Our laboratory customers meter reagents by hand or on borrowed hospital equipment, and neither gives them repeatable slow flows.
We want to offer a bench syringe pump that empties one syringe at a set rate, and we need a design for it.

1. It infuses only, from syringes of 0.5 µl to 60 ml, glass or plastic. Barrels measure 6 to 32 mm outside. The 60 ml size has a 26.7 mm bore and a 107 mm plunger stroke.
2. It pushes the plunger with at least 110 N. If the line blocks, it stops and warns.
3. Top flow from the 60 ml syringe is at least 75 ml/min. The plunger advances in steps of 0.1 µm or finer.
4. The syringe is laid in from above and the pump set against it by hand within seconds. No hand force exceeds 30 N. The barrel is held down with 5 to 30 N.
5. At rest, without syringe or plug, it is at most 250 mm wide, 240 mm deep and 165 mm high. It weighs at most 3 kg.
6. 50 ml spilled on top must not reach the electronics. It is wiped with detergent and 70% ethanol, and works at 4 to 40 °C.
7. No mains voltage inside the case. Nothing may run back when power fails.
8. Bore, rate and target are set on the pump itself. It also needs USB, a link to further pumps and a 15-pin D-sub for our customers' triggers.
9. We expect 1,000 a year, at a factory cost of 400 euros or less, with no more than 10,000 euros of tooling.
10. We are a small instrument maker with machining, sheet metal, welding, printing and electronics assembly. Regular suppliers cover castings, mouldings, extrusions, springs, rubber, grinding and finishes.

# The design

**What the largest syringe asks**

The 60 ml syringe sets most sizes. Its bore area is 560 mm², so 75 ml/min means 134 mm/min at the plunger. I design for 133 N of push, a fifth above the 110 N asked, because plunger friction varies.

A full plunger needs 107 mm of travel plus the flange and the stub that stays outside. I leave 160 mm between two end blocks: one drives the screw, the other holds the barrel in a V. With a 25.4 mm thick pusher, the opening reaches 133.5 mm. The blocks are 28 and 38 mm thick, so the mechanism and the case are 226 mm wide.

A motor in line with the screw would be simplest. But an 8.3 mm bearing wall, 24 mm of shaft and coupling and a 34 mm motor make 66 mm where I now have 28. The pump would be 264 mm wide, against 250 allowed. So the motor hangs under the deck and drives up through it by a toothed belt.

The belt also solves the step size. A 3/8 inch screw with 24 turns an inch advances 1.058 mm a turn. Driven directly by a 0.9° stepper at 6,400 microsteps a turn, that is 0.165 µm, too coarse. Pulleys of 15 and 36 teeth reduce it by 2.4, to 0.069 µm. At 360 motor rpm the pusher still makes 159 mm/min.

**A push well above the screw**

The syringe lies above the screw so that it can be laid in from above. A 32 mm barrel in the 90° V has its axis 43.1 mm above the block's base, and the screw's is at 11 mm. The pusher therefore sees 133 × 32.1 = 4,270 N mm of tilt. Its four bronze bushes, 21.4 mm apart along two rods, each carry 4,270 / 21.4 / 2 = 100 N. At a friction of 0.15 they add 60 N, so the screw pushes with about 195 N.

The rods are 7.92 mm stainless steel. If one carries half the tilt at a single section, its stress is 2,135 / 48.8 = 44 MPa. Stress would allow 6 mm rods, but they would tilt three times as far.

Screw torque is 195 × 4.34 × 0.19 = 161 N mm, or 67 N mm at the motor. A standard NEMA 17 motor holds 220 N mm at standstill, 3.3 times that. What it still gives at the 304 rpm for 75 ml/min must be read from its torque curve. The thread's slope is 0.039, well under the friction, so it cannot run back.

**A nut that lets go but does not jump out**

With a closed nut, winding the pusher back 107 mm would take 40 s. I use a bronze half nut instead, in one piece with its release button, in a cross bore of the pusher. A spring holds it in with 10.7 N, rising to 14 N when the button is pressed 2 mm.

An ordinary 60° thread would wedge it out: after friction, 195 × tan 21.5° = 77 N pushes it back, against 10.7 N of spring and 29 N of friction in the bore. So the thread is a buttress. Its thrust flank leans 5°, less than the 8.5° friction angle, and a 45° ramp on the other side leads the nut back in.

**Holding 6 mm and 32 mm barrels**

A sprung post beside the V carries an arm with a rubber bumper. At rest the bumper hangs 6 mm above the line where the V's flanks would meet, and a 6 mm barrel reaches 7.2 mm above it, so it is held. A 32 mm barrel stands 38.6 mm high and needs 32.6 mm of lift. The sleeve on the spring's seat ends the lift. It is 22 mm long, which gives 34 mm; with 24 mm of sleeve the lift would fall 0.6 mm short.

The spring has a rate of 0.36 N/mm and is preloaded by 29 mm, which gives 10 to 23 N.

**Deck, screen and spills**

A die-cast body would combine deck and blocks, but its die alone would use up the 10,000 euros. I bend the cover from 2 mm aluminium, weld 3 mm sides and a rear rail to it, and powder coat the whole. For the bent cover alone, steel of the same thickness would add 91 cm³ × 5.17 g/cm³ = 0.47 kg and put the pump over 3 kg. The base, with the rear panel bent up from it, is 1 mm steel.

The 4.3 inch touch display sits on a 27° slope. At 45° the same height would leave about 69 mm of flat face, and the overlay is 89 mm long.

A 3 mm dam above the screen turns spills away. They leave at the deck's ends or over the rear rail, which hangs outside the panel to keep drips off its face. Rubber gaskets under both blocks close the deck's openings, and a sponge gasket seals the display window.

**Making it at 1,000 a year**

The two blocks and the pusher are milled from 6061 bar and anodised. Their pockets have round corners, and the rod seats are bored to depth, because the rods bottom in them and so space the blocks. Screw, rods, post, knob and bushes are turned, and rods and post are then ground. The case sides are routed, for their rounded edges, and the other sheet parts are laser cut. Bends have an inside radius of one to two thicknesses, except at the cover's rounded nose. Gaskets need only cutting dies.

I buy the motor, pulleys, 140 mm belt, two flanged 8 × 16 × 5 bearings with rubber seals, the clamp post's wiper ring, display, optical sensor, switch and 24 V adapter.

The bearings sit back to back in the drive block's wall, and one nut clamps them with the pulley. The screw's far end floats in a bush with 1 mm to spare, so temperature does not load it. Motor and sensor share a plate that swings on one screw to tension the belt. A slotted sensor reads 20 holes a motor turn, one for each 0.022 mm of feed, and missing pulses tell the controller that the motor has stalled.

**Order of assembly**

Weld and coat the cover, then fit the display, and the lamp in sealant. Build the pusher and the V-block with its wiper and clamp. Fit bearings, pulley and screw to the drive block, then add rods, pusher, V-block, the rods' set screws in sealant and the adjustable stop collar. Screw this mechanism to the deck from below, with the motor bracket. Hang the motor plate, put the belt in through the drive block's open end, tension it and fit the cap in sealant. Last come the base with its board, the plugs and the closing screws.

**Check against the brief**

1. Syringes: met for the barrels; those of 6 to 32 mm are held. With the collar against the V-block, travel is 126.5 mm. A full 60 ml plunger has 133.5 − 107 = 26.5 mm for flange and stub, to be checked on the makes customers use.
2. Push: met by calculation at 133 N and low speed. Stopping and warning on a blocked line are to be tested. At full current the motor could load the screw with about 640 N, so the force limit depends on the current setting. The board must therefore cap the current in hardware, so that a wrong setting cannot put that force on a finger or a glass syringe; the model doesn't show this circuit yet. The cap's value is still to be found with a load cell, and this holds up the pump's release. At very slow rates the pulses are far apart and a stall shows late. The delay at the slowest rate must be worked out before release; if it is too long, the wheel needs more holes.
3. Flow: 89 ml/min by gearing, but not shown under load. The motor's curve must give at least 67 N mm at 304 rpm, or the motor must change. Step: met, 0.069 µm as commanded; smoothness is to be tested.
4. Hand forces: met for normal loading, at most 24 N, to lift the clamp. The release button takes 14 N, but about 50 N if the line is blocked and the screw still pushes with 195 N, and more if the current cap allows more. The controller is therefore to back the motor off by itself after every stall or stop and at switch-on; how far it must go is to be tested. The same distance must be run out at the next start before liquid flows, and what this does to slow flows is to be tested too. Missed if power fails under load: the button then takes about 50 N until power is back. A way to take the load off without power has still to be worked out, and the model has none; this too holds up the pump's release. Hold-down: met, about 9 to 18 N after guide friction. Both clamp forces leave room for 3 N of drag from the post's wiper, which is to be tested. Loading within seconds is to be tested.
5. Size: met, 226 × 196 × 146 mm over screw heads and knob, and 218 mm deep with the arm parked to the rear. Mass: met, 2.66 kg.
6. Spill, wiping and temperature: to be tested. The case sheds water but is not sealed. Screw and rods lie open, and liquid could creep in past the screw's bearing, the rods' set screws, the lamp, the clamp post or the drive block's cap. The cap, the set screws and the lamp are therefore set in sealant, the bearings have rubber seals, and a lip ring in the top of the V-block wipes the post.
7. No mains inside: met, the adapter is outside. No run-back: met by the thread.
8. Controls and sockets: touch display and D-sub are drawn. USB and the RS485 link have their cut-outs, but their sockets have still to be added to the model. Function to be tested.
9. Cost and tooling: not costed. Bar, sheet and catalogue drive parts serve both, but the sums must be done from quotes before release.
10. Making: met, with machining, sheet metal, welding and electronics in house, and springs, rubber, grinding and finishes from regular suppliers.

Three trade-offs remain. When the half nut drops in, it can draw the pusher back by up to a pitch, and that gap must be run out while priming. The collar keeps the pusher 7 mm from the V-block, so a plunger that ends closer needs it taken off. And the pusher reaches only 4.4 mm above the centre of the largest plunger head.

design.py (build123d, millimetres) builds the pieces and their assembly, and ends with product, the parts list, where each made piece names the folder of its shop programs. Its other words: bodies: what moves as one, the first standing still; joins: how the copies of a body hold; joints: a tree, each at 0 in the pose drawn; after: joints that move first; holds_by: the pair that keeps a setting, or hand, or load; stops: copies that meet at the end of a range; couples: gears, screws, belts and cables; followers: pushed along until they touch; springs: their two ends; cables: drawn only; order: each copy with the way it comes from, and how far; show: about six seconds of the product at work; comes_out: pulls right out; along: threaded on before the wire is fixed; pushed: stays until it is moved on; yearly: how many are made in a year; spec: the ratings, loads, sizes and flows of such a product; harnesses: wires and cables with their ends, holds and runs, cut to length. Part 1 of 2:

FILE: design.py
from math import ceil, cos, radians, sin, sqrt, tan

from build123d import *


# Case. +x is the front, +y runs from the drive block to the V-block.
CASE_L, DECK_Z, REAR_X = 226, 74, -46
FOOT_D, FOOT_H = 14, 5
COVER_T, SIDE_T, BASE_T = 2, 3, 1
CASE_Z, COVER_L = FOOT_H + BASE_T, CASE_L - 2 * SIDE_T
DAM_X, CREST_X, DAM_H, SLOPE = 41, 47, 3, 27
FOLD_R, NOSE_R, EDGE_R = 4, 12, 2
NOSE_X = CREST_X + (DECK_Z + DAM_H - CASE_Z) / tan(radians(SLOPE))  # where slope and underside would meet
HEM_X = 117  # return under the nose
RAIL_T, RAIL_RISE = 5, 1.5  # the rim behind the deck
RAIL_H, RAIL_HOLE = 20, 4  # it hangs down outside the rear panel, so that spills drip clear of the sockets
PANEL_X, PANEL_TOP, PANEL_L = REAR_X + RAIL_T, DECK_Z - COVER_T - 3, COVER_L - 1
CASE_LINE = [(PANEL_X, DECK_Z), (DAM_X, DECK_Z), (CREST_X, DECK_Z + DAM_H), (NOSE_X, CASE_Z), (HEM_X, CASE_Z)]
CASE_RADII = [FOLD_R, FOLD_R, NOSE_R]
BASE_L, BASE_FRONT, BASE_STEP_X = 222, 135, PANEL_X + 5  # the sides stand on the floor, and the panel goes between them
BASE_LINE = [(BASE_FRONT, FOOT_H), (PANEL_X, FOOT_H), (PANEL_X, PANEL_TOP)]
BASE_RADII = [2 * BASE_T]
CASE_SCREW_YS, FRONT_SCREW_X, REAR_SCREW_Z, CASE_SLOT = (-80, 0, 80), 123, 62, 2  # the slots take up the folds' scatter
FEET = [(x, y) for x in (-32, 126) for y in (-100, 100)]
M3_CLEAR, M4_CLEAR, CLINCH_D, CLINCH_M4_D, CORNER_R, CHAMFER = 3.4, 4.5, 4.2, 5.4, 3, 0.5
SLOPE_FACE = Plane((CREST_X, 0, DECK_Z + DAM_H), x_dir=(cos(radians(SLOPE)), 0, -sin(radians(SLOPE))), z_dir=(sin(radians(SLOPE)), 0, cos(radians(SLOPE))))

# Screen and lamp: sizes down the slope, then along y
SCREEN_S, VIEW, VIEW_R = 58, (55, 96), 0.5  # 0.5 clear of the pixels all round
OVERLAY_S, OVERLAY, OVERLAY_R, OVERLAY_T = 54, (89, 137), 6, 0.25
OPENING, OPENING_R = (66.5, 107), 3.5
WINDOW, GASKET_T, GASKET_GAP = (67, 107.5), 2, 1.4  # the gasket is squeezed between glass and cover
TFT, TFT_BOARD, TFT_STANDOFF = (76, 116), (76, 133), 8
GLASS_DEPTH = COVER_T + GASKET_GAP
TFT_HOLES = [(s, y) for s in (-30, 30) for y in (-62.5, 62.5)]
LAMP_AT, LAMP_HOLE = (14.5, 100), 4.4

# Rods and lead screw; these, the half nut and the clamp post run greased
AXIS_H, ROD_X, ROD_BORE = 11, 28.5, 8
PLAY, SLIP, PRESS, BUSH_PLAY = 0.04, 0.02, 0.045, 0.08  # running, slipped on and pressed; pressing a bush takes a third of its play
ROD_D = ROD_BORE - BUSH_PLAY
SEAL_T, SEAL_GAP, SEAL_INSET = 0.5, 0.4, 0.5  # a gasket is squeezed under each end block
BED_Z = DECK_Z + SEAL_GAP
AXIS_Z = BED_Z + AXIS_H
DRIVE_W, DRIVE_T, DRIVE_H, BLOCK_R = 75, 28, 35, 3
VEE_W, VEE_T, VEE_H, VEE_ROOT, VEE_ROOT_R, VEE_BLEND = 80, 38, 39.5, 20.5, 1.5, 6
DRIVE_Y, VEE_Y = DRIVE_T - CASE_L / 2, CASE_L / 2 - VEE_T  # the blocks' inner faces
ROD_SEAT, SET_SCREW_Y, KEY_HOLE = 10, 5, 3  # the set screws are reached through the deck
ROD_L = VEE_Y - DRIVE_Y + 2 * ROD_SEAT  # the rods bottom in their seats, and so space the blocks
MOUNT_X, DRIVE_MOUNTS, VEE_MOUNTS, MOUNT_DEPTH = 20, (6, 17), (6, 29), 10
SCREW_D, LEAD = 9.525, 25.4 / 24  # 3/8 inch, 24 turns an inch
# Pointed buttress thread: the thrust cannot lift the half nut off its steep flanks, and a 45 degree ramp behind each crest leads the nut in
THREAD_DEPTH, THREAD_ROOT, FLANK, LAND = 0.9, 0.45, 5, 0.05
STEEP = THREAD_ROOT / 2 + THREAD_DEPTH * tan(radians(FLANK))  # from the groove's middle to the crest on its steep side
RAMP = LEAD - LAND - STEEP  # and on the other
RAMP_DEPTH = (RAMP - STEEP) / (1 - tan(radians(FLANK)))
BEARING_ID, BEARING_OD, BEARING_W, RIM_D, RIM_T, RING_D = 8, 16, 5, 18, 1.1, 10.6  # F688 bearing
BEARING_SEAT, JOURNAL_D = BEARING_OD + SLIP, BEARING_ID - SLIP
SHIM_D, SHIM_T = 10, 0.5  # the one between the bearings is picked for no end play
WALL_T = 2 * (BEARING_W - RIM_T) + SHIM_T
CHAMBER, CHAMBER_Z, CHAMBER_R = (32, 25), 15.5, 4.5  # for the pulley; it opens at the block's end, over a sill
BELT_HOLE, BELT_HOLE_Y, BELT_HOLE_R = (29, 14), -15, 3.5  # through the block's floor, its gasket and the deck
CAP, CAP_Z, CAP_T, CAP_PLAY, CAP_TAP = (56, 30), 16.5, 3, 0.3, 6.5  # the chamber's cap lies flush in the block's end
CAP_SCREWS, CAP_SINK = [(x, 20) for x in (-21, 21)], 6.8  # ISO 10642 M3
SHOULDER_Y, RUN_OUT, THREAD_CHAMFER = DRIVE_Y + RIM_T, 2, 1
JOURNAL_L, FLAT_L, FLAT_DEPTH = 17.5, 4.5, 0.5
END_D, END_PITCH, END_L, END_RELIEF_D = 6, 1, 6.5, 4.4  # M6, for the nut that holds pulley and bearings
TAIL_D, TAIL_L, TAIL_OD, TAIL_BUSH_L, TAIL_SUNK = 6, 8, 10, 8, 4
TAIL_SEAT = TAIL_SUNK + TAIL_BUSH_L  # the bush is pressed down to the seat's floor
THREAD_L = VEE_Y + TAIL_SUNK - 1 - SHOULDER_Y
THREAD_TURNS = ceil((THREAD_L - RUN_OUT) / LEAD)
DOWEL_X, DOWEL_Z, DOWEL_D, SPARE_DEPTH = 14, 17, 3.2, 8  # spare holes
VEE_SPARE, PUSHER_SPARE = (10.5, 20.5), (3, 37.5)

# Pusher
PUSHER_Y, PUSHER_T, PUSHER_W, PUSHER_TOP_W = 31, 25.4, 75, 71
PUSHER_GAP, PUSHER_STEP, PUSHER_H, STEP_R = 1.2, 32, 47.5, 1
BUSH_OD, BUSH_L, SCREW_CLEAR = 11, 4, 11
BUTTON_D, BUTTON_X, BUTTON_R = 16, 47, 1.2
NUT_TAIL, RELEASE, SLOT_W = 10, 2, 8.6
NUT_MINOR, NUT_TURNS = 7.85, 9
NUT_MAJOR = NUT_MINOR + 2 * THREAD_DEPTH
NUT_MESH, NUT_PLAY = (SCREW_D - NUT_MINOR) / 2, 0.02  # depth of the mesh, and play at the steep flanks
NUT_PHASE = (SHOULDER_Y + RUN_OUT - 2 * STEEP + NUT_MESH * tan(radians(FLANK)) + NUT_PLAY - PUSHER_Y) % LEAD  # its groove lies on the screw's crest
SPRING_SEAT_D, SPRING_SEAT_X = 12.5, 21.5
NUT_SPRING = dict(wire=1.0, outer=12, active_coils=4, free_length=18, fitted_length=SPRING_SEAT_X - NUT_TAIL)
LABEL_X, LABEL_SIDE, LABEL_R, LABEL_T = 3.5, 20, 1.5, 0.1
COLLAR_Y, COLLAR_D, COLLAR_T, COLLAR_GAP = 62.5, 18, 7, 0.8
COLLAR_SCREW_X, COLLAR_SEAT, COLLAR_CBORE, COLLAR_CLEAR = 6.3, 3, 4.8, 2.7

# Barrel clamp: heights from the V-block's top
POST_X, POST_D, SWUNG = -28.5, 8, 174
LIFT, GUIDE_L, SPRING_BORE, POST_HOLE = 34, 36, 13, 16
WIPER_OD, WIPER_L, WIPER_SEAT = 12, 3, 3.2  # a lip ring around the post, sunk just clear of the spacer
STUD_D, STUD_PITCH, STUD_L, RELIEF_D, RELIEF_W = 5, 0.8, 20, 3.8, 2  # M5
SLEEVE_D, SLEEVE_BORE, SLEEVE_L, SEAT_D, SEAT_T = 10, 8.1, 22, 14, 1.5  # the spring's seat; its sleeve guides the spring and ends the lift
GROOVE_D, GROOVE_W, CLIP_T, POST_END = 7, 0.95, 0.9, 3.5  # for a DIN 6799 clip
CLAMP_SPRING = dict(wire=1.0, outer=12.5, active_coils=16, free_length=85, fitted_length=SLEEVE_L + LIFT)
SEAT_Z = -GUIDE_L - LIFT - SLEEVE_L
POST_L, GROOVE_Z = POST_END + SEAT_T - SEAT_Z, SEAT_Z - SEAT_T + GROOVE_W - CLIP_T
SPACER_D, SPACER_H = 19, 8.5  # knurled all round
ARM_T, ARM_W, ARM_STEP, ARM_DROP, ARM_REACH, ARM_TIP, ARM_TIP_R = 1.5, 21, 14.5, 12.5, 38.5, 7.5, 3
ARM_LINE = [(-ARM_W / 2, ARM_T), (ARM_STEP, ARM_T), (ARM_STEP, ARM_T - ARM_DROP), (ARM_REACH, ARM_T - ARM_DROP), (ARM_REACH, ARM_T - ARM_DROP + ARM_TIP)]
ARM_RADII = [2 * ARM_T, ARM_T, ARM_T]
ARM_HOLE, BUMPER_HOLE, BUMPER_D, BUMPER_H = 5.3, 5, 13, 9
KNOB_D, KNOB_H, NECK_D, NECK_H, KNOB_TAP = 14.5, 22, 12, 5.5, 13
KNURL_Z, KNURL_TEETH, KNURL_DEPTH = 7, 40, 0.25

# Belt drive and encoder
BELT_PITCH, BELT_W, BELT_T, CENTRES = 2, 6, 0.5, 44
SCREW_TEETH, MOTOR_TEETH, PULLEY_W, CHEEK_T, HUB_D, HUB_L = 36, 15, 8.5, 0.7, 12, 6  # only the motor's pulley has a hub
PULLEY_Y = DRIVE_Y - WALL_T - RIM_T - SHIM_T
BELT_Y = PULLEY_Y - PULLEY_W / 2
MOTOR_Y, MOTOR_Z, MOTOR_W, MOTOR_L, MOTOR_BOLTS, PILOT_D, SHAFT_D, SHAFT_L = -78, AXIS_Z - CENTRES, 42, 34, 31, 22, 5, 24  # NEMA 17 face
BRACKET_T, BRACKET_W, BRACKET_TAB, BRACKET_DROP, FORK_ROOT = 2, 72, 27.5, 21, 6
BRACKET_Y, BRACKET_TOP = MOTOR_Y - BRACKET_T, DECK_Z - COVER_T - MOTOR_Z
BRACKET_LINE = [(-BRACKET_TAB, BRACKET_TOP), (0, BRACKET_TOP), (0, -BRACKET_DROP)]
BRACKET_RADII = [2 * BRACKET_T]
BRACKET_NOTCH = DRIVE_Y + BELT_HOLE_Y + BELT_HOLE[1] / 2 - BRACKET_Y
PLATE_H, PLATE_DROP, PILOT_HOLE = 52, 31, 22.5
PIVOT_AT, LOCK_AT, TENSION = (-28.5, -13), (28.5, -13), 6  # motor and sensor swing on one screw, and another locks them in a slot
HOOK_AT = (31, -26)  # a spring balance pulls here with 8 N to tension the belt; then it takes a cable tie
WHEEL_Y, WHEEL_D, WHEEL_T, WHEEL_HUB_D, WHEEL_HUB_L = MOTOR_Y - 2.5, 32, 1, 12, 5
WHEEL_HOLES, WHEEL_HOLE_D, WHEEL_PCD = 20, 2.2, 27
SENSOR_DROP, SENSOR_PITCH, SENSOR_EAR = 25.5, 18, 2.5

# Board and rear panel
BOARD_GAP, STANDOFF_H = 0.5, 6
BOARD_AT, BOARD, BOARD_T, BOARD_R = (PANEL_X + BASE_T + BOARD_GAP, -35), (90, 126), 1.6, 2
BOARD_HOLES = [(x, y) for x in (6, 85) for y in (5, 121)] + [(6, 64)]
BOARD_Z = FOOT_H + STANDOFF_H
PORTS = {"USB": (19, 5.6, 13.5, 12.5), "RS485 in": (37, 3.6, 13.5, 8.5), "RS485 out": (53, 3.6, 13.5, 8.5), "IO": (92, 6.3, 28, 11)}  # along the board, above it, cut-out
DSUB_PITCH, DSUB_POST_X, DSUB_HOLE, DSUB_THREAD = 33.3, 9, 3.1, 2.85  # DA-15 socket with 4-40 jack screws
JACK_AT, JACK_D, JACK_HOLE, PANEL_R = (-58, 18), 8, 8.4, 0.3
SWITCH_AT, SWITCH_HOLE = (-15, 44), (19.2, 12.9)

# Rocker switch: a sprung plunger in the rocker's stem tips a see-saw blade. Heights from the rocker's pivot
ROCKER_TILT, BLADE_TILT = 10, 8  # each way from the middle
ROCKER_W, HEEL_X, HEEL_Z, TRUNNION_D, TRUNNION_L, SWITCH_PLAY = 10.3, 8.4, -1.5, 2, 11.6, 0.1
LEDGE_Z = HEEL_Z * cos(radians(ROCKER_TILT)) - HEEL_X * sin(radians(ROCKER_TILT))  # the rocker's heels land here
STEM_D, STEM_L, STEM_SEAT, PLUNGER_D, PLUNGER_L = 6.7, 6.5, 2, 2.5, 4.5
TAB_T, TAB_W, TAB_PITCH, TAB_END, SWITCH_FLOOR, FULCRUM_Z = 0.8, 4.8, 7, -17, -10, -8.7
CONTACT_Z = FULCRUM_Z - (TAB_PITCH + TAB_T) / 2 * tan(radians(BLADE_TILT))
BLADE_L, BLADE_H, BLADE_T, BLADE_NOTCH = 9, 3.8, 0.5, 1.1
PLUNGER_REACH = (-FULCRUM_Z * cos(radians(BLADE_TILT)) - BLADE_T - PLUNGER_D / 2) / cos(radians(ROCKER_TILT + BLADE_TILT)) + PLUNGER_D / 2
SWITCH_SPRING = dict(wire=0.35, outer=2.4, rate=2.2, free_length=8.3, fitted_length=STEM_SEAT + PLUNGER_REACH - PLUNGER_L)

UP = (Align.CENTER, Align.CENTER, Align.MIN)
DOWN = (Align.CENTER, Align.CENTER, Align.MAX)
ALONG_Y, AGAINST_Y, ALONG_X, AGAINST_X, FLIP = Rot(-90, 0, 0), Rot(90, 0, 0), Rot(0, 90, 0), Rot(0, -90, 0), Rot(180, 0, 0)  # where a piece's own z points


def folded(line, radii, t):
    """The section of a folded sheet: one face follows the line, the metal lies to its right."""
    with BuildSketch(Plane.XZ) as section:
        with BuildLine():
            FilletPolyline(*line, radius=radii)
            offset(amount=t, side=Side.RIGHT)
        make_face()
    return section.sketch


def outline(corners):
    """An upright face through corners (x, z) or (x, z, radius)."""
    with BuildSketch(Plane.XZ) as face:
        with BuildLine():
            Polyline(*[c[:2] for c in corners], close=True)
        make_face()
        for x, z, r in (c for c in corners if len(c) == 3):
            fillet(face.vertices().sort_by_distance((x, z, 0))[0], r)
    return face.sketch


def mirrored(half):
    """A whole outline from its right half, which runs upward."""
    return half + [(-x, *rest) for x, *rest in reversed(half) if x]


def turned(corners):
    """A solid of revolution about z through corners (radius, z)."""
    with BuildPart() as part:
        revolve(outline(corners), Axis.Z)
    return part.part


def ring(od, bore, length):
    with BuildPart() as part:
        Cylinder(od / 2, length, align=UP)
        Hole(bore / 2)
    return part.part


def drilled(d, depth, thread=0, tapped=0):
    """The room of a blind hole down from z = 0, with the drill's point and a tapped mouth."""
    mouth = [(thread / 2, 0), (thread / 2, -tapped), (d / 2, -tapped)] if thread else [(d / 2, 0)]
    return turned([(0, 0), *mouth, (d / 2, -depth), (0, -depth - 0.3 * d)])


def deck_holes(way, mounts):
    """The openings under an end block that lies that way from its inner face."""
    with BuildSketch() as holes:
        with Locations(*[(x, way * y) for x in (-MOUNT_X, MOUNT_X) for y in mounts]):
            Circle(M4_CLEAR / 2)
        with Locations(*[(x, way * SET_SCREW_Y) for x in (-ROD_X, ROD_X)]):
            Circle(KEY_HOLE / 2)
        if way > 0:
            with Locations((POST_X, VEE_T / 2)):
                Circle(POST_HOLE / 2)
        else:
            with Locations((0, BELT_HOLE_Y)):
                RectangleRounded(*BELT_HOLE, BELT_HOLE_R)
    return holes.sketch


def make_cover():
    with BuildPart() as cover:
        extrude(folded(CASE_LINE, CASE_RADII, COVER_T), COVER_L / 2, both=True)
        extrude(Pos(0, DRIVE_Y, DECK_Z) * deck_holes(-1, DRIVE_MOUNTS), -COVER_T, mode=Mode.SUBTRACT)
        extrude(Pos(0, VEE_Y, DECK_Z) * deck_holes(1, VEE_MOUNTS), -COVER_T, mode=Mode.SUBTRACT)
        with BuildSketch(SLOPE_FACE):
            with Locations((SCREEN_S, 0)):
                RectangleRounded(*WINDOW, OPENING_R)
                with Locations(*TFT_HOLES):
                    Circle(CLINCH_D / 2)
            with Locations(LAMP_AT):
                Circle(LAMP_HOLE / 2)
        extrude(amount=-COVER_T, mode=Mode.SUBTRACT)
        with Locations(*[Pos(FRONT_SCREW_X, y, CASE_Z) * FLIP for y in CASE_SCREW_YS]):
            Hole(CLINCH_D / 2, COVER_T)
    return cover.part


def make_rear_rail():
    with BuildPart() as rail:
        Box(RAIL_T, COVER_L, RAIL_H)
        with Locations(*[Pos(0, y, REAR_SCREW_Z - RAIL_Z) * ALONG_X for y in CASE_SCREW_YS]):
            Hole(RAIL_HOLE / 2)
    return rail.part


def side(way):
    with BuildPart() as plate:
        extrude(outline(SIDE_OUTLINE), SIDE_T, dir=(0, way, 0))
        fillet(plate.faces().sort_by(Axis.Y)[-1 if way > 0 else 0].edges(), EDGE_R)
    return plate.part


def make_left_side():
    return side(-1)


def make_right_side():
    return side(1)


def make_base():
    with BuildPart() as base:
        extrude(folded(BASE_LINE, BASE_RADII, BASE_T), PANEL_L / 2, both=True)
        with Locations((BASE_STEP_X, 0, FOOT_H)):
            Box(BASE_FRONT - BASE_STEP_X, BASE_L, BASE_T, align=(Align.MIN, Align.CENTER, Align.MIN))
        with BuildSketch(Plane.XY.offset(FOOT_H)):
            with Locations(*[(FRONT_SCREW_X, y) for y in CASE_SCREW_YS]):
                SlotCenterToCenter(CASE_SLOT, M3_CLEAR)
            with Locations(*BOARD_POSTS):
                Circle(CLINCH_D / 2)
        extrude(amount=BASE_T, mode=Mode.SUBTRACT)
        with BuildSketch(Plane.YZ.offset(PANEL_X)):  # rear panel
            with Locations(*[(y, REAR_SCREW_Z) for y in CASE_SCREW_YS]):
                Circle(CLINCH_D / 2)
            with Locations(*DSUB_SCREWS):
                Circle(DSUB_HOLE / 2)
            with Locations(JACK_AT):
                Circle(JACK_HOLE / 2)
            for y, z, w, h in PANEL_WINDOWS:
                with Locations((y, z)):
                    RectangleRounded(w, h, PANEL_R)
        extrude(amount=BASE_T, mode=Mode.SUBTRACT)
    return base.part


def make_motor_bracket():
    """A fork under the deck; the motor's pulley, wheel and sensor pass between its legs."""
    with BuildPart() as bracket:
        extrude(folded(BRACKET_LINE, BRACKET_RADII, BRACKET_T), BRACKET_W / 2, both=True)
        with Locations((0, 0, BRACKET_TOP)):
            Box(2 * FORK_ROOT, MOTOR_W, BRACKET_TOP + BRACKET_DROP, align=DOWN, mode=Mode.SUBTRACT)
        with BuildSketch(Plane.XY.offset(BRACKET_TOP)):
            with Locations((BRACKET_NOTCH, 0)):
                Rectangle(BRACKET_TAB, BELT_HOLE[0], align=(Align.MAX, Align.CENTER))
            with Locations(*[(y - BRACKET_Y, x) for x, y in DRIVE_SCREWS]):
                Circle(M4_CLEAR / 2)
            with Locations(*[(y - BRACKET_Y, x) for x, y in SET_SCREWS[:2]]):
                Circle(KEY_HOLE / 2)
        extrude(amount=-BRACKET_T, mode=Mode.SUBTRACT)
        with Locations(*[Pos(0, *at) * ALONG_X for at in (PIVOT_AT, LOCK_AT)]):
            Hole(CLINCH_M4_D / 2, BRACKET_T)
    return bracket.part


def make_motor_plate():
    with BuildPart() as plate:
        with BuildSketch():
            with Locations((0, PLATE_H / 2 - PLATE_DROP)):
                RectangleRounded(BRACKET_W, PLATE_H, CORNER_R)
            for d, places in PLATE_HOLES.values():
                with Locations(*places):
                    Circle(d / 2, mode=Mode.SUBTRACT)
            with Locations(LOCK_AT):
                SlotCenterToCenter(TENSION, M4_CLEAR, rotation=90, mode=Mode.SUBTRACT)
        extrude(amount=BRACKET_T)
    return plate.part


def block_gasket(way, size, mounts):
    with BuildPart() as gasket:
        with BuildSketch():
            with Locations((0, way * (SEAL_INSET + size[1] / 2))):
                RectangleRounded(*size, 2 * SEAL_INSET)
            add(deck_holes(way, mounts), mode=Mode.SUBTRACT)
        extrude(amount=SEAL_T)
    return gasket.part


def make_drive_gasket():
    return block_gasket(-1, DRIVE_SEAL, DRIVE_MOUNTS)


def make_v_gasket():
    return block_gasket(1, VEE_SEAL, VEE_MOUNTS)


def block_holes(way, mounts):
    """Rod seats, set screws and deck screws of an end block that lies that way from its inner face."""
    with BuildPart() as holes:
        with Locations(*[Pos(x, 0, AXIS_H) * Rot(90 * way, 0, 0) for x in (-ROD_X, ROD_X)]):
            Cylinder(ROD_BORE / 2, ROD_SEAT, align=DOWN)
        with Locations(*[(x, way * SET_SCREW_Y) for x in (-ROD_X, ROD_X)]):
            Cylinder(3 / 2, AXIS_H, align=UP)
        with Locations(*[Pos(x, way * y) * FLIP for x in (-MOUNT_X, MOUNT_X) for y in mounts]):
            add(drilled(3.3, MOUNT_DEPTH + 2, 4, MOUNT_DEPTH))
    return holes.part


def make_drive_block():
    end = Plane.XZ.offset(DRIVE_T)
    with BuildPart() as block:
        extrude(outline(DRIVE_OUTLINE), DRIVE_T, dir=(0, -1, 0))
        for size, z, depth in ((CAP, CAP_Z, CAP_T), (CHAMBER, CHAMBER_Z, DRIVE_T - WALL_T)):
            with BuildSketch(end), Locations((0, z)):
                RectangleRounded(*size, CHAMBER_R)
            extrude(amount=-depth, mode=Mode.SUBTRACT)
        with Locations(*[Pos(x, CAP_T - DRIVE_T, z) * AGAINST_Y for x, z in CAP_SCREWS]):
            add(drilled(2.5, CAP_TAP + 1.5, 3, CAP_TAP), mode=Mode.SUBTRACT)
        with BuildSketch(), Locations((0, BELT_HOLE_Y)):
            RectangleRounded(*BELT_HOLE, BELT_HOLE_R)
        extrude(amount=BELT_HOLE_H, mode=Mode.SUBTRACT)
        with Locations(Pos(0, 0, AXIS_H) * ALONG_Y):
            Hole(BEARING_SEAT / 2, WALL_T)
        add(block_holes(-1, DRIVE_MOUNTS), mode=Mode.SUBTRACT)
    return block.part


def make_end_cap():
    with BuildPart() as cap:
        with BuildSketch():
            RectangleRounded(*CAP_BLANK, CHAMBER_R)
        extrude(amount=CAP_T)
        with Locations(*[(x, z - CAP_Z, CAP_T) for x, z in CAP_SCREWS]):
            CounterSinkHole(M3_CLEAR / 2, CAP_SINK / 2, counter_sink_angle=90)
    return cap.part


def make_v_block():
    with BuildPart() as block:
        extrude(outline(VEE_OUTLINE), VEE_T, dir=(0, 1, 0))
        with Locations(Pos(0, 0, AXIS_H) * AGAINST_Y):
            Hole(TAIL_OD / 2, TAIL_SEAT)
        with Locations(*[Pos(x, 0, DOWEL_Z) * AGAINST_Y for x in (-DOWEL_X, DOWEL_X)]):
            add(drilled(DOWEL_D, SPARE_DEPTH), mode=Mode.SUBTRACT)
        with Locations(Pos(VEE_W / 2, *VEE_SPARE) * ALONG_X):
            add(drilled(3.3, SPARE_DEPTH + 2, 4, SPARE_DEPTH), mode=Mode.SUBTRACT)
        with Locations(Pos(POST_X, VEE_T / 2) * FLIP):
            CounterBoreHole(POST_D / 2, SPRING_BORE / 2, VEE_H - GUIDE_L)
        with Locations((POST_X, VEE_T / 2, VEE_H)):
            Hole(WIPER_OD / 2, WIPER_SEAT)
        add(block_holes(1, VEE_MOUNTS), mode=Mode.SUBTRACT)
    return block.part


def make_pusher():
    with BuildPart() as pusher:
        extrude(outline(PUSHER_OUTLINE), PUSHER_T / 2, both=True)
        with BuildSketch(Plane.XZ), Locations((0, AXIS_H)):
            Circle(SCREW_CLEAR / 2)
            with GridLocations(2 * ROD_X, 0, 2, 1):
                Circle(BUSH_OD / 2)
        extrude(amount=PUSHER_T, both=True, mode=Mode.SUBTRACT)
        with Locations(Pos(PUSHER_W / 2, 0, AXIS_H) * ALONG_X):
            CounterBoreHole(SPRING_SEAT_D / 2, BUTTON_D / 2, PUSHER_W / 2 + NUT_TAIL + RELEASE, PUSHER_W / 2 + SPRING_SEAT_X)
        with Locations(Pos(PUSHER_TOP_W / 2, *PUSHER_SPARE) * ALONG_X):
            add(drilled(3.3, SPARE_DEPTH + 2, 4, SPARE_DEPTH), mode=Mode.SUBTRACT)
    return pusher.part


def thread_groove(root_d, way):
    """One turn of the thread's groove; it opens outward from its root, or inward if the way is -1."""
    root, past, lean = root_d / 2, LAND / 2, tan(radians(FLANK))
    section = [(0, -THREAD_ROOT / 2), (THREAD_DEPTH + past, -STEEP - past * lean), (THREAD_DEPTH + past, RAMP + past), (THREAD_DEPTH - RAMP_DEPTH, RAMP - RAMP_DEPTH), (0, THREAD_ROOT / 2)]
    with BuildPart() as groove:
        with BuildLine() as path:
            Helix(LEAD, LEAD, root)
        sweep(outline([(root + way * r, way * z) for r, z in section]), path.line, is_frenet=True)
    return groove.part


def make_half_nut():
    """Release button and half nut in one; the front rod passes through its slot and keeps it from turning."""
    with BuildPart() as nut:
        with BuildSketch(Plane.YZ.offset(-NUT_TAIL)):
            Circle((BUTTON_D - PLAY) / 2)
        extrude(amount=NUT_TAIL + BUTTON_X)
        fillet(nut.edges().sort_by(Axis.X)[-1], BUTTON_R)
        with Locations(*[Pos(0, NUT_PHASE + n * LEAD) * ALONG_Y for n in range(-NUT_TURNS, NUT_TURNS)]):
            add(thread_groove(NUT_MAJOR, -1), mode=Mode.SUBTRACT)
        with BuildSketch(Plane.XZ):
            Circle(NUT_MINOR / 2)
            with Locations((RELEASE, 0)):
                Circle(SCREW_CLEAR / 2)
            with Locations((ROD_X + RELEASE / 2, 0)):
                SlotCenterToCenter(RELEASE, SLOT_W)
        extrude(amount=BUTTON_D, both=True, mode=Mode.SUBTRACT)
    return nut.part


def make_lead_screw():
    r, journal, tail, end = SCREW_D / 2, JOURNAL_D / 2, (TAIL_D - BUSH_PLAY) / 2, THREAD_L + TAIL_L
    stud, relief, start = END_D / 2, END_RELIEF_D / 2, -JOURNAL_L - END_L
    with BuildPart() as screw:
        add(turned([(0, start), (relief, start), (stud, start + stud - relief), (stud, -JOURNAL_L - RELIEF_W), (relief, -JOURNAL_L - RELIEF_W), (relief, -JOURNAL_L),
                    (journal - CHAMFER, -JOURNAL_L), (journal, CHAMFER - JOURNAL_L), (journal, 0), (r, 0), (r, THREAD_L - THREAD_CHAMFER),
                    (r - THREAD_CHAMFER, THREAD_L), (tail, THREAD_L), (tail, end - CHAMFER), (tail - CHAMFER, end), (0, end)]))
        with Locations(*[(0, 0, RUN_OUT + n * LEAD) for n in range(THREAD_TURNS)]):
            add(thread_groove(SCREW_D - 2 * THREAD_DEPTH, 1), mode=Mode.SUBTRACT)
        with Locations((0, BEARING_ID / 2 - FLAT_DEPTH, -JOURNAL_L)):
            Box(BEARING_ID, BEARING_ID, FLAT_L, align=(Align.CENTER, Align.MIN, Align.MIN), mode=Mode.SUBTRACT)
    return screw.part


def make_guide_rod():
    with BuildPart() as rod:
        Cylinder(ROD_D / 2, ROD_L, align=UP)
        chamfer(rod.edges().filter_by(GeomType.CIRCLE), CHAMFER)
    return rod.part


def make_rod_bush():
    return ring(BUSH_OD + PRESS, ROD_BORE, BUSH_L)


def make_tail_bush():
    return ring(TAIL_OD + PRESS, TAIL_D, TAIL_BUSH_L)


def coil(spring):
    return ring(spring["outer"], spring["outer"] - 2 * spring["wire"], spring["fitted_length"])


def make_nut_spring():
    return coil(NUT_SPRING)


def make_clamp_spring():
    return coil(CLAMP_SPRING)


def collar_half():
    with BuildPart() as half:
        with BuildSketch(Plane.XZ):
            Circle(COLLAR_D / 2)
            Circle(ROD_BORE / 2, mode=Mode.SUBTRACT)
        extrude(amount=COLLAR_T / 2, both=True)
        split(bisect_by=Plane.XY.offset(COLLAR_GAP / 2))
    return half.part


def make_collar_cap():
    with BuildPart() as cap:
        add(collar_half())
        with Locations((0, 0, COLLAR_D / 2)), GridLocations(2 * COLLAR_SCREW_X, 0, 2, 1):
            CounterBoreHole(COLLAR_CLEAR / 2, COLLAR_CBORE / 2, COLLAR_D / 2 - COLLAR_SEAT)
    return cap.part


def make_collar_saddle():
    with BuildPart() as saddle:
        add(collar_half())
        with GridLocations(2 * COLLAR_SCREW_X, 0, 2, 1):
            Hole(2.5 / 2)
    return saddle.part


def make_clamp_post():
    r, stud, relief, groove = (POST_D - PLAY) / 2, STUD_D / 2, RELIEF_D / 2, GROOVE_D / 2
    return turned([(0, -POST_L), (r - CHAMFER, -POST_L), (r, CHAMFER - POST_L), (r, GROOVE_Z - GROOVE_W), (groove, GROOVE_Z - GROOVE_W), (groove, GROOVE_Z), (r, GROOVE_Z), (r, 0),
                   (relief, 0), (relief, RELIEF_W), (stud, RELIEF_W), (stud, STUD_L - stud + relief), (relief, STUD_L), (0, STUD_L)])


def make_spring_seat():
    bore, sleeve, seat = SLEEVE_BORE / 2, SLEEVE_D / 2, SEAT_D / 2
    return turned([(bore, -SEAT_T), (seat, -SEAT_T), (seat, 0), (sleeve, 0), (sleeve, SLEEVE_L - CHAMFER), (sleeve - CHAMFER / 2, SLEEVE_L), (bore, SLEEVE_L)])


def make_clamp_spacer():
    with BuildPart() as spacer:
        Cylinder(SPACER_D / 2, SPACER_H, align=UP)
        chamfer(spacer.edges().filter_by(GeomType.CIRCLE), CHAMFER)
        Hole(STUD_D / 2)
    return spacer.part


def make_clamp_arm():
    with BuildPart() as arm:
        extrude(folded(ARM_LINE, ARM_RADII, ARM_T), ARM_W / 2, both=True)
        fillet(arm.edges().filter_by(Axis.X).group_by(Axis.X)[-1].group_by(Axis.Z)[-1], ARM_TIP_R)
        with BuildSketch():
            Rectangle(ARM_W, ARM_W, align=(Align.MAX, Align.CENTER))
            Circle(ARM_W / 2, mode=Mode.SUBTRACT)
            Circle(ARM_HOLE / 2)
            with Locations((-POST_X, 0)):
                Circle(BUMPER_HOLE / 2)
        extrude(amount=ARM_DROP, both=True, mode=Mode.SUBTRACT)
    return arm.part


def make_knob():
    r, neck = KNOB_D / 2, NECK_D / 2
    with BuildPart() as knob:
        add(turned([(0, 0), (neck, 0), (neck, NECK_H), (r, KNURL_Z), (r, KNOB_H - CHAMFER), (r - CHAMFER, KNOB_H), (0, KNOB_H)]))
        with BuildSketch(Plane.XY.offset(NECK_H)), PolarLocations(r, KNURL_TEETH):
            Rectangle(KNURL_DEPTH * sqrt(2), KNURL_DEPTH * sqrt(2), rotation=45)  # straight knurl
        extrude(amount=KNOB_H, mode=Mode.SUBTRACT)
        with Locations(FLIP):
            add(drilled(STUD_D - STUD_PITCH, KNOB_TAP + 3, STUD_D, KNOB_TAP), mode=Mode.SUBTRACT)
    return knob.part


def make_encoder_wheel():
    with BuildPart() as wheel:
        Cylinder(WHEEL_HUB_D / 2, WHEEL_HUB_L, align=UP)
        with Locations((0, 0, WHEEL_HUB_L)):
            Cylinder(WHEEL_D / 2, WHEEL_T, align=UP)
        Hole(SHAFT_D / 2)
        with PolarLocations(WHEEL_PCD / 2, WHEEL_HOLES):
            Hole(WHEEL_HOLE_D / 2)
        with Locations(Pos(0, 0, WHEEL_HUB_L / 2) * ALONG_X):
            Cylinder(3 / 2, WHEEL_HUB_D, align=UP, mode=Mode.SUBTRACT)
    return wheel.part


def make_overlay():
    with BuildPart() as overlay:
        with BuildSketch():
            RectangleRounded(*OVERLAY, OVERLAY_R)
            with Locations((SCREEN_S - OVERLAY_S, 0)):
                RectangleRounded(*OPENING, OPENING_R, mode=Mode.SUBTRACT)
        extrude(amount=OVERLAY_T)
    return overlay.part


def make_screen_gasket():
    """Closed-cell silicone sponge on the glass; the window shows its inner part as a light frame."""
    with BuildPart() as gasket:
        with BuildSketch():
            RectangleRounded(*TFT, OPENING_R)
            RectangleRounded(*VIEW, VIEW_R, mode=Mode.SUBTRACT)
        extrude(amount=GASKET_T)
    return gasket.part


def make_warning_label():
    with BuildPart() as label:
        with BuildSketch() as shape:
            RegularPolygon(LABEL_SIDE / sqrt(3), 3, rotation=180)
            fillet(shape.vertices(), LABEL_R)
        extrude(amount=LABEL_T)
    return label.part


def make_control_board():
    with BuildPart() as board:
        with BuildSketch():
            RectangleRounded(*BOARD, BOARD_R, align=(Align.MIN, Align.MIN))
            with Locations(*BOARD_HOLES, *[(DSUB_POST_X, y - BOARD_AT[1]) for y, _ in DSUB_SCREWS]):  # standoffs, and the D-sub's two posts
                Circle(3.2 / 2, mode=Mode.SUBTRACT)
        extrude(amount=BOARD_T)
    return board.part


# Bought parts

def socket_screw(d, length, head_d, head_h, key, head_r):
    with BuildPart() as screw:
        add(turned([(0, -length), (d / 2 - 0.3, -length), (d / 2, 0.3 - length), (d / 2, 0), (head_d / 2, 0), (head_d / 2, head_h, head_r), (0, head_h)]))
        with BuildSketch(Plane.XY.offset(head_h)):
            RegularPolygon(key / 2, 6, major_radius=False)
        extrude(amount=-0.55 * head_h, mode=Mode.SUBTRACT)
    return screw.part


def make_set_screw(length):
    with BuildPart() as screw:
        add(turned([(0, -length), (1.15, -length), (1.5, 0.35 - length), (1.5, 0), (0, 0)]))
        with BuildSketch():
            RegularPolygon(0.75, 6, major_radius=False)
        extrude(amount=-1.5, mode=Mode.SUBTRACT)
    return screw.part


def make_cap_screw():
    with BuildPart() as screw:
        add(turned([(0, -8), (1.2, -8), (1.5, -7.7), (1.5, -1.86), (3.36, 0), (0, 0)]))
        with BuildSketch():
            RegularPolygon(1, 6, major_radius=False)
        extrude(amount=-1.3, mode=Mode.SUBTRACT)
    return screw.part


def clinch_nut(d, shank_d, body_d, height):
    return turned([(d / 2, -0.9), (shank_d / 2, -0.9), (shank_d / 2, 0), (body_d / 2, 0), (body_d / 2, height), (d / 2, height)])


def hex_nut(d, flats, height):
    with BuildPart() as nut:
        with BuildSketch():
            RegularPolygon(flats / 2, 6, major_radius=False)
            Circle(d / 2, mode=Mode.SUBTRACT)
        extrude(amount=height)
    return nut.part


def make_bearing_outer():
    return turned([(RING_D / 2 + 0.2, 0), (RIM_D / 2, 0), (RIM_D / 2, RIM_T), (BEARING_OD / 2, RIM_T), (BEARING_OD / 2, BEARING_W), (RING_D / 2 + 0.2, BEARING_W)])


def make_e_clip():
    with BuildPart() as clip:
        add(ring(14, GROOVE_D, CLIP_T))
        Box(14, 5.8, 2 * CLIP_T, align=(Align.MIN, Align.CENTER, Align.CENTER), mode=Mode.SUBTRACT)
    return clip.part


def make_bumper():
    r, neck = BUMPER_D / 2, BUMPER_HOLE / 2
    return turned([(0, -3), (3, -3), (3, -BUMPER_H), (r, -BUMPER_H, 2.5), (r, 0), (neck, 0), (neck, ARM_T), (4.2, ARM_T), (3.2, ARM_T + 2.8, 4), (0, ARM_T + 2.8)])


def tip_radius(teeth):
    return teeth * BELT_PITCH / radians(360) - BELT_T / 2


def make_pulley(teeth, bore, hub_l):
    """Its set screw lies in the hub, or between the teeth if it has none."""
    r, cheek, end = tip_radius(teeth), tip_radius(teeth) + 1.8, hub_l + PULLEY_W
    hub = [(HUB_D / 2, 0), (HUB_D / 2, hub_l)] if hub_l else []
    with BuildPart() as pulley:
        add(turned([(bore / 2, 0), *hub, (cheek, hub_l), (cheek, hub_l + CHEEK_T), (r, hub_l + CHEEK_T), (r, end - CHEEK_T), (cheek, end - CHEEK_T), (cheek, end), (bore / 2, end)]))
        with Locations(Pos(0, 0, (hub_l or PULLEY_W) / 2) * ALONG_X):
            Cylinder(3 / 2, cheek, align=UP, mode=Mode.SUBTRACT)
    return pulley.part


def make_belt():
    with BuildPart() as belt:
        with BuildSketch(Plane.XZ):
            for more, mode in ((BELT_T, Mode.ADD), (0, Mode.SUBTRACT)):
                big, small = tip_radius(SCREW_TEETH) + more, tip_radius(MOTOR_TEETH) + more
                down = (big - small) / CENTRES
                out = sqrt(1 - down ** 2)
                with BuildLine():
                    top = ThreePointArc((big * out, -big * down), (0, big), (-big * out, -big * down))
                    bottom = ThreePointArc((-small * out, -CENTRES - small * down), (0, -CENTRES - small), (small * out, -CENTRES - small * down))
                    Line(top @ 1, bottom @ 0)
                    Line(bottom @ 1, top @ 0)
                make_face(mode=mode)
        extrude(amount=BELT_W / 2, both=True)
    return belt.part


def make_motor():
    with BuildPart() as motor:
        Box(MOTOR_W, MOTOR_W, MOTOR_L, align=DOWN)
        chamfer(motor.edges().filter_by(Axis.Z), 4)
        with GridLocations(MOTOR_BOLTS, MOTOR_BOLTS, 2, 2):
            Hole(3 / 2, 5)
        Cylinder(PILOT_D / 2, 2, align=UP)
        Hole(SHAFT_D / 2 + 0.05, MOTOR_L - 4)
        with Locations((MOTOR_W / 2, 0, 5 - MOTOR_L)):
            Box(12, 16, 6)
    return motor.part


def make_motor_shaft():
    with BuildPart() as shaft:
        with Locations((0, 0, SHAFT_L)):
            Cylinder(SHAFT_D / 2, SHAFT_L + MOTOR_L - 5, align=DOWN)
        with Locations((SHAFT_D / 2 - FLAT_DEPTH, 0, 2.5)):
            Box(SHAFT_D, SHAFT_D, SHAFT_L, align=(Align.MIN, Align.CENTER, Align.MIN), mode=Mode.SUBTRACT)
    return shaft.part


def make_sensor():
    with BuildPart() as sensor:
        Box(SENSOR_PITCH + 7, 7, SENSOR_EAR, align=UP)
        with GridLocations(SENSOR_PITCH, 0, 2, 1):
            Hole(3.2 / 2)
        with Locations((0, 5.5)):
            Box(6, 18, 11, align=UP)
        with Locations((0, 12, 6)):
            Box(6, 8, 3, mode=Mode.SUBTRACT)
    return sensor.part


def make_display():
    with BuildPart() as display:
        with Locations((0, 0, -GLASS_DEPTH)):
            Box(*TFT, TFT_STANDOFF - GLASS_DEPTH, align=DOWN)
        with BuildSketch(Plane.XY.offset(-TFT_STANDOFF)):
            Rectangle(*TFT_BOARD)
            with Locations(*TFT_HOLES):
                Circle(3.2 / 2, mode=Mode.SUBTRACT)
        extrude(amount=-BOARD_T)
        with Locations((-26, 20, -TFT_STANDOFF - BOARD_T)):
            Box(8, 14, 5, align=DOWN)
    return display.part


def make_lamp_holder():
    r = LAMP_HOLE / 2
    return turned([(1.5, -3), (1.9, -3), (1.9, -4), (1.6, -4), (1.9, -4.6), (r, -4.6), (r, -3), (r + 0.3, -COVER_T), (r, -COVER_T), (r, 0), (2.6, 0), (2.6, 0.8, 0.5), (1.5, 0.8)])


def make_run_lamp():
    with BuildPart() as lamp:
        add(turned([(0, 0), (1.9, 0), (1.9, 1), (1.5, 1), (1.5, 5.16, 1.4), (0, 5.16)]))
        with GridLocations(2.5, 0, 2, 1):
            Box(0.5, 0.5, 4, align=DOWN)
    return lamp.part


def make_switch():
    """The housing with its two tabs: one runs on to the blade's fulcrum, the other ends in the fixed contact."""
    with BuildPart() as switch:
        Box(21, 15, 2, align=UP)
        Box(19, 12.7, 11, align=DOWN)
        extrude(outline(mirrored([(9.5, -6), (10.1, -BASE_T)])), 2, both=True)
        extrude(outline(mirrored([(6, SWITCH_FLOOR), (6, LEDGE_Z), (8.8, LEDGE_Z), (8.8, 2)])), (ROCKER_W + SWITCH_PLAY) / 2, both=True, mode=Mode.SUBTRACT)
        Cylinder((TRUNNION_D + SWITCH_PLAY) / 2, TRUNNION_L + SWITCH_PLAY, rotation=ALONG_Y, mode=Mode.SUBTRACT)
        with Locations((0, 0, TAB_END)), GridLocations(TAB_PITCH, 0, 2, 1):
            Box(TAB_T, TAB_W, CONTACT_Z - TAB_END, align=UP)
        edge, strap = TAB_T / 2, SWITCH_FLOOR + TAB_T / 2
        extrude(outline([(-TAB_PITCH / 2, SWITCH_FLOOR), (edge, SWITCH_FLOOR), (edge, strap), (0, FULCRUM_Z), (-edge, strap), (-TAB_PITCH / 2, strap)]), TAB_W / 2, both=True)
        with Locations((0, 0, SWITCH_FLOOR)), GridLocations(0, TAB_W - TAB_T, 1, 2):
            Box(TAB_T, TAB_T, 2, align=UP)  # these ears stand in the blade's notches
    return switch.part


def make_rocker():
    with BuildPart() as rocker:
        extrude(outline(mirrored([(HEEL_X, HEEL_Z), (7.5, 3.6), (0, 3.2)])), ROCKER_W / 2, both=True)
        Cylinder(TRUNNION_D / 2, TRUNNION_L, rotation=ALONG_Y)
        Cylinder(STEM_D / 2, STEM_L, align=DOWN)
        with Locations((0, 0, STEM_SEAT)):
            Cylinder((PLUNGER_D + SWITCH_PLAY) / 2, STEM_SEAT + STEM_L, align=DOWN, mode=Mode.SUBTRACT)
    return rocker.part


def make_switch_plunger():
    with BuildPart() as plunger:
        with Locations((0, 0, PLUNGER_D / 2)):
            Sphere(PLUNGER_D / 2)
            Cylinder(PLUNGER_D / 2, PLUNGER_L - PLUNGER_D / 2, align=UP)
    return plunger.part


def make_switch_spring():
    return coil(SWITCH_SPRING)


def make_contact_blade():
    """A cradle: the stem runs between its upturned ends, and so forces even a stuck contact over."""
    with BuildPart() as blade:
        extrude(outline(mirrored([(BLADE_L / 2, 0, BLADE_T), (BLADE_L / 2, BLADE_H), (BLADE_L / 2 - BLADE_T, BLADE_H), (BLADE_L / 2 - BLADE_T, BLADE_T)])), TAB_W / 2, both=True)
        with GridLocations(0, TAB_W - TAB_T, 1, 2):
            Box(BLADE_NOTCH, BLADE_NOTCH, BLADE_T, align=UP, mode=Mode.SUBTRACT)
    return blade.part


def make_jack():
    return turned([(0, -13), (3.25, -13), (3.25, -8), (4, -8), (4, 0), (5, 0), (5, 2), (2.75, 2), (2.75, -7.5), (0, -7.5)])


def make_logic_socket():
    """Its flange lies on z = 0."""
    with BuildPart() as socket:
        Box(39.2, 2 * PORTS["IO"][1], 12.7, align=DOWN)
        with GridLocations(DSUB_PITCH, 0, 2, 1):
            Hole(DSUB_THREAD / 2, 6)
        with BuildSketch() as shell:
            Trapezoid(25.4, 7.9, 80, rotation=180)
            fillet(shell.vertices(), 2.5)
        extrude(amount=6.2)
        with BuildSketch(Plane.XY.offset(6.2)):
            for y, count in ((1.42, 8), (-1.42, 7)):
                with Locations((0, y)), GridLocations(2.77, 0, count, 1):
                    Circle(0.55)
        extrude(amount=-5, mode=Mode.SUBTRACT)
    return socket.part


def make_jack_screw():
    with BuildPart() as screw:
        add(hex_nut(DSUB_THREAD, 4.75, 4.8))
        with Locations((0, 0, 1)):
            Cylinder(DSUB_THREAD / 2, 6, align=DOWN)
    return screw.part


def make_power_plug():
    return turned([(0, -9.5), (2.75, -9.5), (2.75, 0), (4.75, 0), (4.75, 24, 2), (3.5, 26), (3.3, 33, 0.8), (0, 33)])


SIDE_OUTLINE = [(REAR_X, CASE_Z, FOLD_R), (REAR_X, DECK_Z, CORNER_R), *[(*corner, r) for corner, r in zip(CASE_LINE[1:], CASE_RADII)]]
DRIVE_OUTLINE = mirrored([(DRIVE_W / 2, 0), (DRIVE_W / 2, DRIVE_H, BLOCK_R)])
VEE_OUTLINE = mirrored([(VEE_W / 2, 0), (VEE_W / 2, VEE_H, BLOCK_R), (VEE_H - VEE_ROOT, VEE_H, VEE_BLEND), (0, VEE_ROOT, VEE_ROOT_R)])

PUSHER_OUTLINE = mirrored([(PUSHER_W / 2, PUSHER_GAP), (PUSHER_W / 2, PUSHER_STEP, STEP_R), (PUSHER_TOP_W / 2, PUSHER_STEP), (PUSHER_TOP_W / 2, PUSHER_H, BLOCK_R)])
DRIVE_SCREWS = [(x, DRIVE_Y - y) for x in (-MOUNT_X, MOUNT_X) for y in DRIVE_MOUNTS]
VEE_SCREWS = [(x, VEE_Y + y) for x in (-MOUNT_X, MOUNT_X) for y in VEE_MOUNTS]
SET_SCREWS = [(x, y) for y in (DRIVE_Y - SET_SCREW_Y, VEE_Y + SET_SCREW_Y) for x in (-ROD_X, ROD_X)]
DRIVE_SEAL, VEE_SEAL = [(w - 2 * SEAL_INSET, t - SEAL_INSET - EDGE_R) for w, t in ((DRIVE_W, DRIVE_T), (VEE_W, VEE_T))]
CAP_BLANK, BELT_HOLE_H = [size - CAP_PLAY for size in CAP], CHAMBER_Z - CHAMBER[1] / 2 + CHAMBER_R
MOTOR_SCREWS = [(x * MOTOR_BOLTS / 2, y * MOTOR_BOLTS / 2) for x in (-1, 1) for y in (-1, 1)]
SENSOR_SCREWS = [(x * SENSOR_PITCH / 2, -SENSOR_DROP) for x in (-1, 1)]
PLATE_HOLES = {"pilot": (PILOT_HOLE, [(0, 0)]), "motor screws": (M3_CLEAR, MOTOR_SCREWS), "clinch nuts": (CLINCH_D, SENSOR_SCREWS), "pivot": (M4_CLEAR, [PIVOT_AT]), "hook": (M3_CLEAR, [HOOK_AT])}
BOARD_POSTS = [(BOARD_AT[0] + x, BOARD_AT[1] + y) for x, y in BOARD_HOLES]
PANEL_WINDOWS = [(*SWITCH_AT, *SWITCH_HOLE), *[(BOARD_AT[1] + y, BOARD_Z + BOARD_T + z, w, h) for y, z, w, h in PORTS.values()]]
DSUB_AT = PANEL_WINDOWS[-1][:2]
DSUB_SCREWS = [(DSUB_AT[0] + way * DSUB_PITCH / 2, DSUB_AT[1]) for way in (-1, 1)]
POST_Y, VEE_TOP, RAIL_Z = VEE_Y + VEE_T / 2, BED_Z + VEE_H, DECK_Z + RAIL_RISE - RAIL_H / 2

if __name__ == "__main__":
    screen, lamp = SLOPE_FACE.location * Pos(SCREEN_S, 0), SLOPE_FACE.location * Pos(*LAMP_AT)
    motor, clamp = Pos(0, MOTOR_Y, MOTOR_Z) * AGAINST_Y, Pos(POST_X, POST_Y, VEE_TOP) * Rot(0, 0, SWUNG)
    wheel, small_pulley = Pos(0, WHEEL_Y, MOTOR_Z) * AGAINST_Y, Pos(0, PULLEY_Y + HUB_L, MOTOR_Z) * AGAINST_Y
    large_pulley = Pos(0, PULLEY_Y - PULLEY_W, AXIS_Z) * ALONG_Y * Rot(0, 0, 90)
    sensor, collar = motor * Pos(0, -SENSOR_DROP, BRACKET_T), Pos(ROD_X, COLLAR_Y, AXIS_Z)
    jack, switch = Pos(PANEL_X, *JACK_AT) * AGAINST_X, Pos(PANEL_X, *SWITCH_AT) * AGAINST_X * Rot(0, 0, 90)
    rocker = switch * Rot(0, ROCKER_TILT, 0)
    bearings = [Pos(0, SHOULDER_Y, AXIS_Z) * AGAINST_Y, Pos(0, PULLEY_Y + SHIM_T, AXIS_Z) * ALONG_Y]
    rear_screws = [Pos(REAR_X, y, REAR_SCREW_Z) * AGAINST_X for y in CASE_SCREW_YS]
    front_screws = [Pos(FRONT_SCREW_X, y, FOOT_H) * FLIP for y in CASE_SCREW_YS]
    m3, m3_long = [socket_screw(3, length, 5.7, 1.65, 2, 1.4) for length in (6, 8)]
    m4_plate, m4_short, m4_long = [socket_screw(4, length, 7.6, 2.2, 2.5, 1.9) for length in (8, 10, 12)]
    collar_screw, cap_screw, jack_screw = socket_screw(2.5, 8, 4.5, 2.5, 2, 0.25), make_cap_screw(), make_jack_screw()
    long_set, short_set, foot = make_set_screw(6), make_set_screw(4), turned([(0, -FOOT_H), (5.9, -FOOT_H), (FOOT_D / 2, 0), (0, 0)])
    standoff, long_standoff, m3_nut, m4_nut = ring(CLINCH_D, 3, STANDOFF_H), ring(CLINCH_D, 3, TFT_STANDOFF), clinch_nut(3, CLINCH_D, 6.3, 1.5), clinch_nut(4, CLINCH_M4_D, 7.9, 2)
    rod, bush, outer, inner, shim = make_guide_rod(), make_rod_bush(), make_bearing_outer(), ring(RING_D, BEARING_ID, BEARING_W), ring(SHIM_D, BEARING_ID, SHIM_T)
    assembly = Compound(children=[
        Location() * make_cover(),  # Cover-1
        Pos(0, -COVER_L / 2) * make_left_side(),  # Left side-1
        Pos(0, COVER_L / 2) * make_right_side(),  # Right side-1
        Pos(REAR_X + RAIL_T / 2, 0, RAIL_Z) * make_rear_rail(),  # Rear rail-1
        Location() * make_base(),  # Base-1
        *[Pos(x, y, FOOT_H) * foot for x, y in FEET],  # Foot
        *[at * Pos(0, 0, -BASE_T - COVER_T) * FLIP * m3_nut for at in front_screws],  # Clinch nut
        *[at * m3 for at in front_screws],  # Case screw
        *[at * Pos(0, 0, -RAIL_T - BASE_T) * FLIP * m3_nut for at in rear_screws],  # Panel nut
        *[at * m3_long for at in rear_screws],  # Panel screw
        Pos(0, DRIVE_Y, DECK_Z) * make_drive_gasket(),  # Drive gasket-1
        Pos(0, VEE_Y, DECK_Z) * make_v_gasket(),  # V gasket-1
        Pos(0, DRIVE_Y, BED_Z) * make_drive_block(),  # Drive block-1
        Pos(0, DRIVE_Y - DRIVE_T + CAP_T, BED_Z + CAP_Z) * AGAINST_Y * make_end_cap(),  # End cap-1
        *[Pos(x, DRIVE_Y - DRIVE_T, BED_Z + z) * AGAINST_Y * cap_screw for x, z in CAP_SCREWS],  # Cap screw
        Pos(0, VEE_Y, BED_Z) * make_v_block(),  # V-block-1
        Pos(POST_X, POST_Y, VEE_TOP - WIPER_SEAT) * ring(WIPER_OD + PRESS, POST_D - PLAY, WIPER_L),  # Post wiper-1
        *[Pos(x, y, DECK_Z - COVER_T - BRACKET_T) * FLIP * m4_long for x, y in DRIVE_SCREWS],  # Drive block screw
        *[Pos(x, y, DECK_Z - COVER_T) * FLIP * m4_short for x, y in VEE_SCREWS],  # V-block screw
        *[Pos(x, (DRIVE_Y + VEE_Y - ROD_L) / 2, AXIS_Z) * ALONG_Y * rod for x in (-ROD_X, ROD_X)],  # Guide rod
        *[Pos(x, y, AXIS_Z - ROD_D / 2 - 6) * FLIP * long_set for x, y in SET_SCREWS],  # Rod set screw
        Pos(0, SHOULDER_Y, AXIS_Z) * ALONG_Y * make_lead_screw(),  # Lead screw-1
        *[at * outer for at in bearings],  # Bearing outer ring
        *[at * inner for at in bearings],  # Bearing inner ring
        *[Pos(0, y, AXIS_Z) * AGAINST_Y * shim for y in (SHOULDER_Y - BEARING_W, PULLEY_Y + SHIM_T)],  # Shim
        Pos(0, PULLEY_Y - PULLEY_W, AXIS_Z) * AGAINST_Y * hex_nut(END_D, 10, 3),  # Pulley nut-1
        Pos(0, VEE_Y + TAIL_SUNK, AXIS_Z) * ALONG_Y * make_tail_bush(),  # Tail bush-1
        large_pulley * make_pulley(SCREW_TEETH, BEARING_ID, 0),  # Screw pulley-1
        small_pulley * make_pulley(MOTOR_TEETH, SHAFT_D, HUB_L),  # Motor pulley-1
        large_pulley * Pos(BEARING_ID / 2 - FLAT_DEPTH + 4, 0, PULLEY_W / 2) * ALONG_X * short_set,  # Hub set screw-1
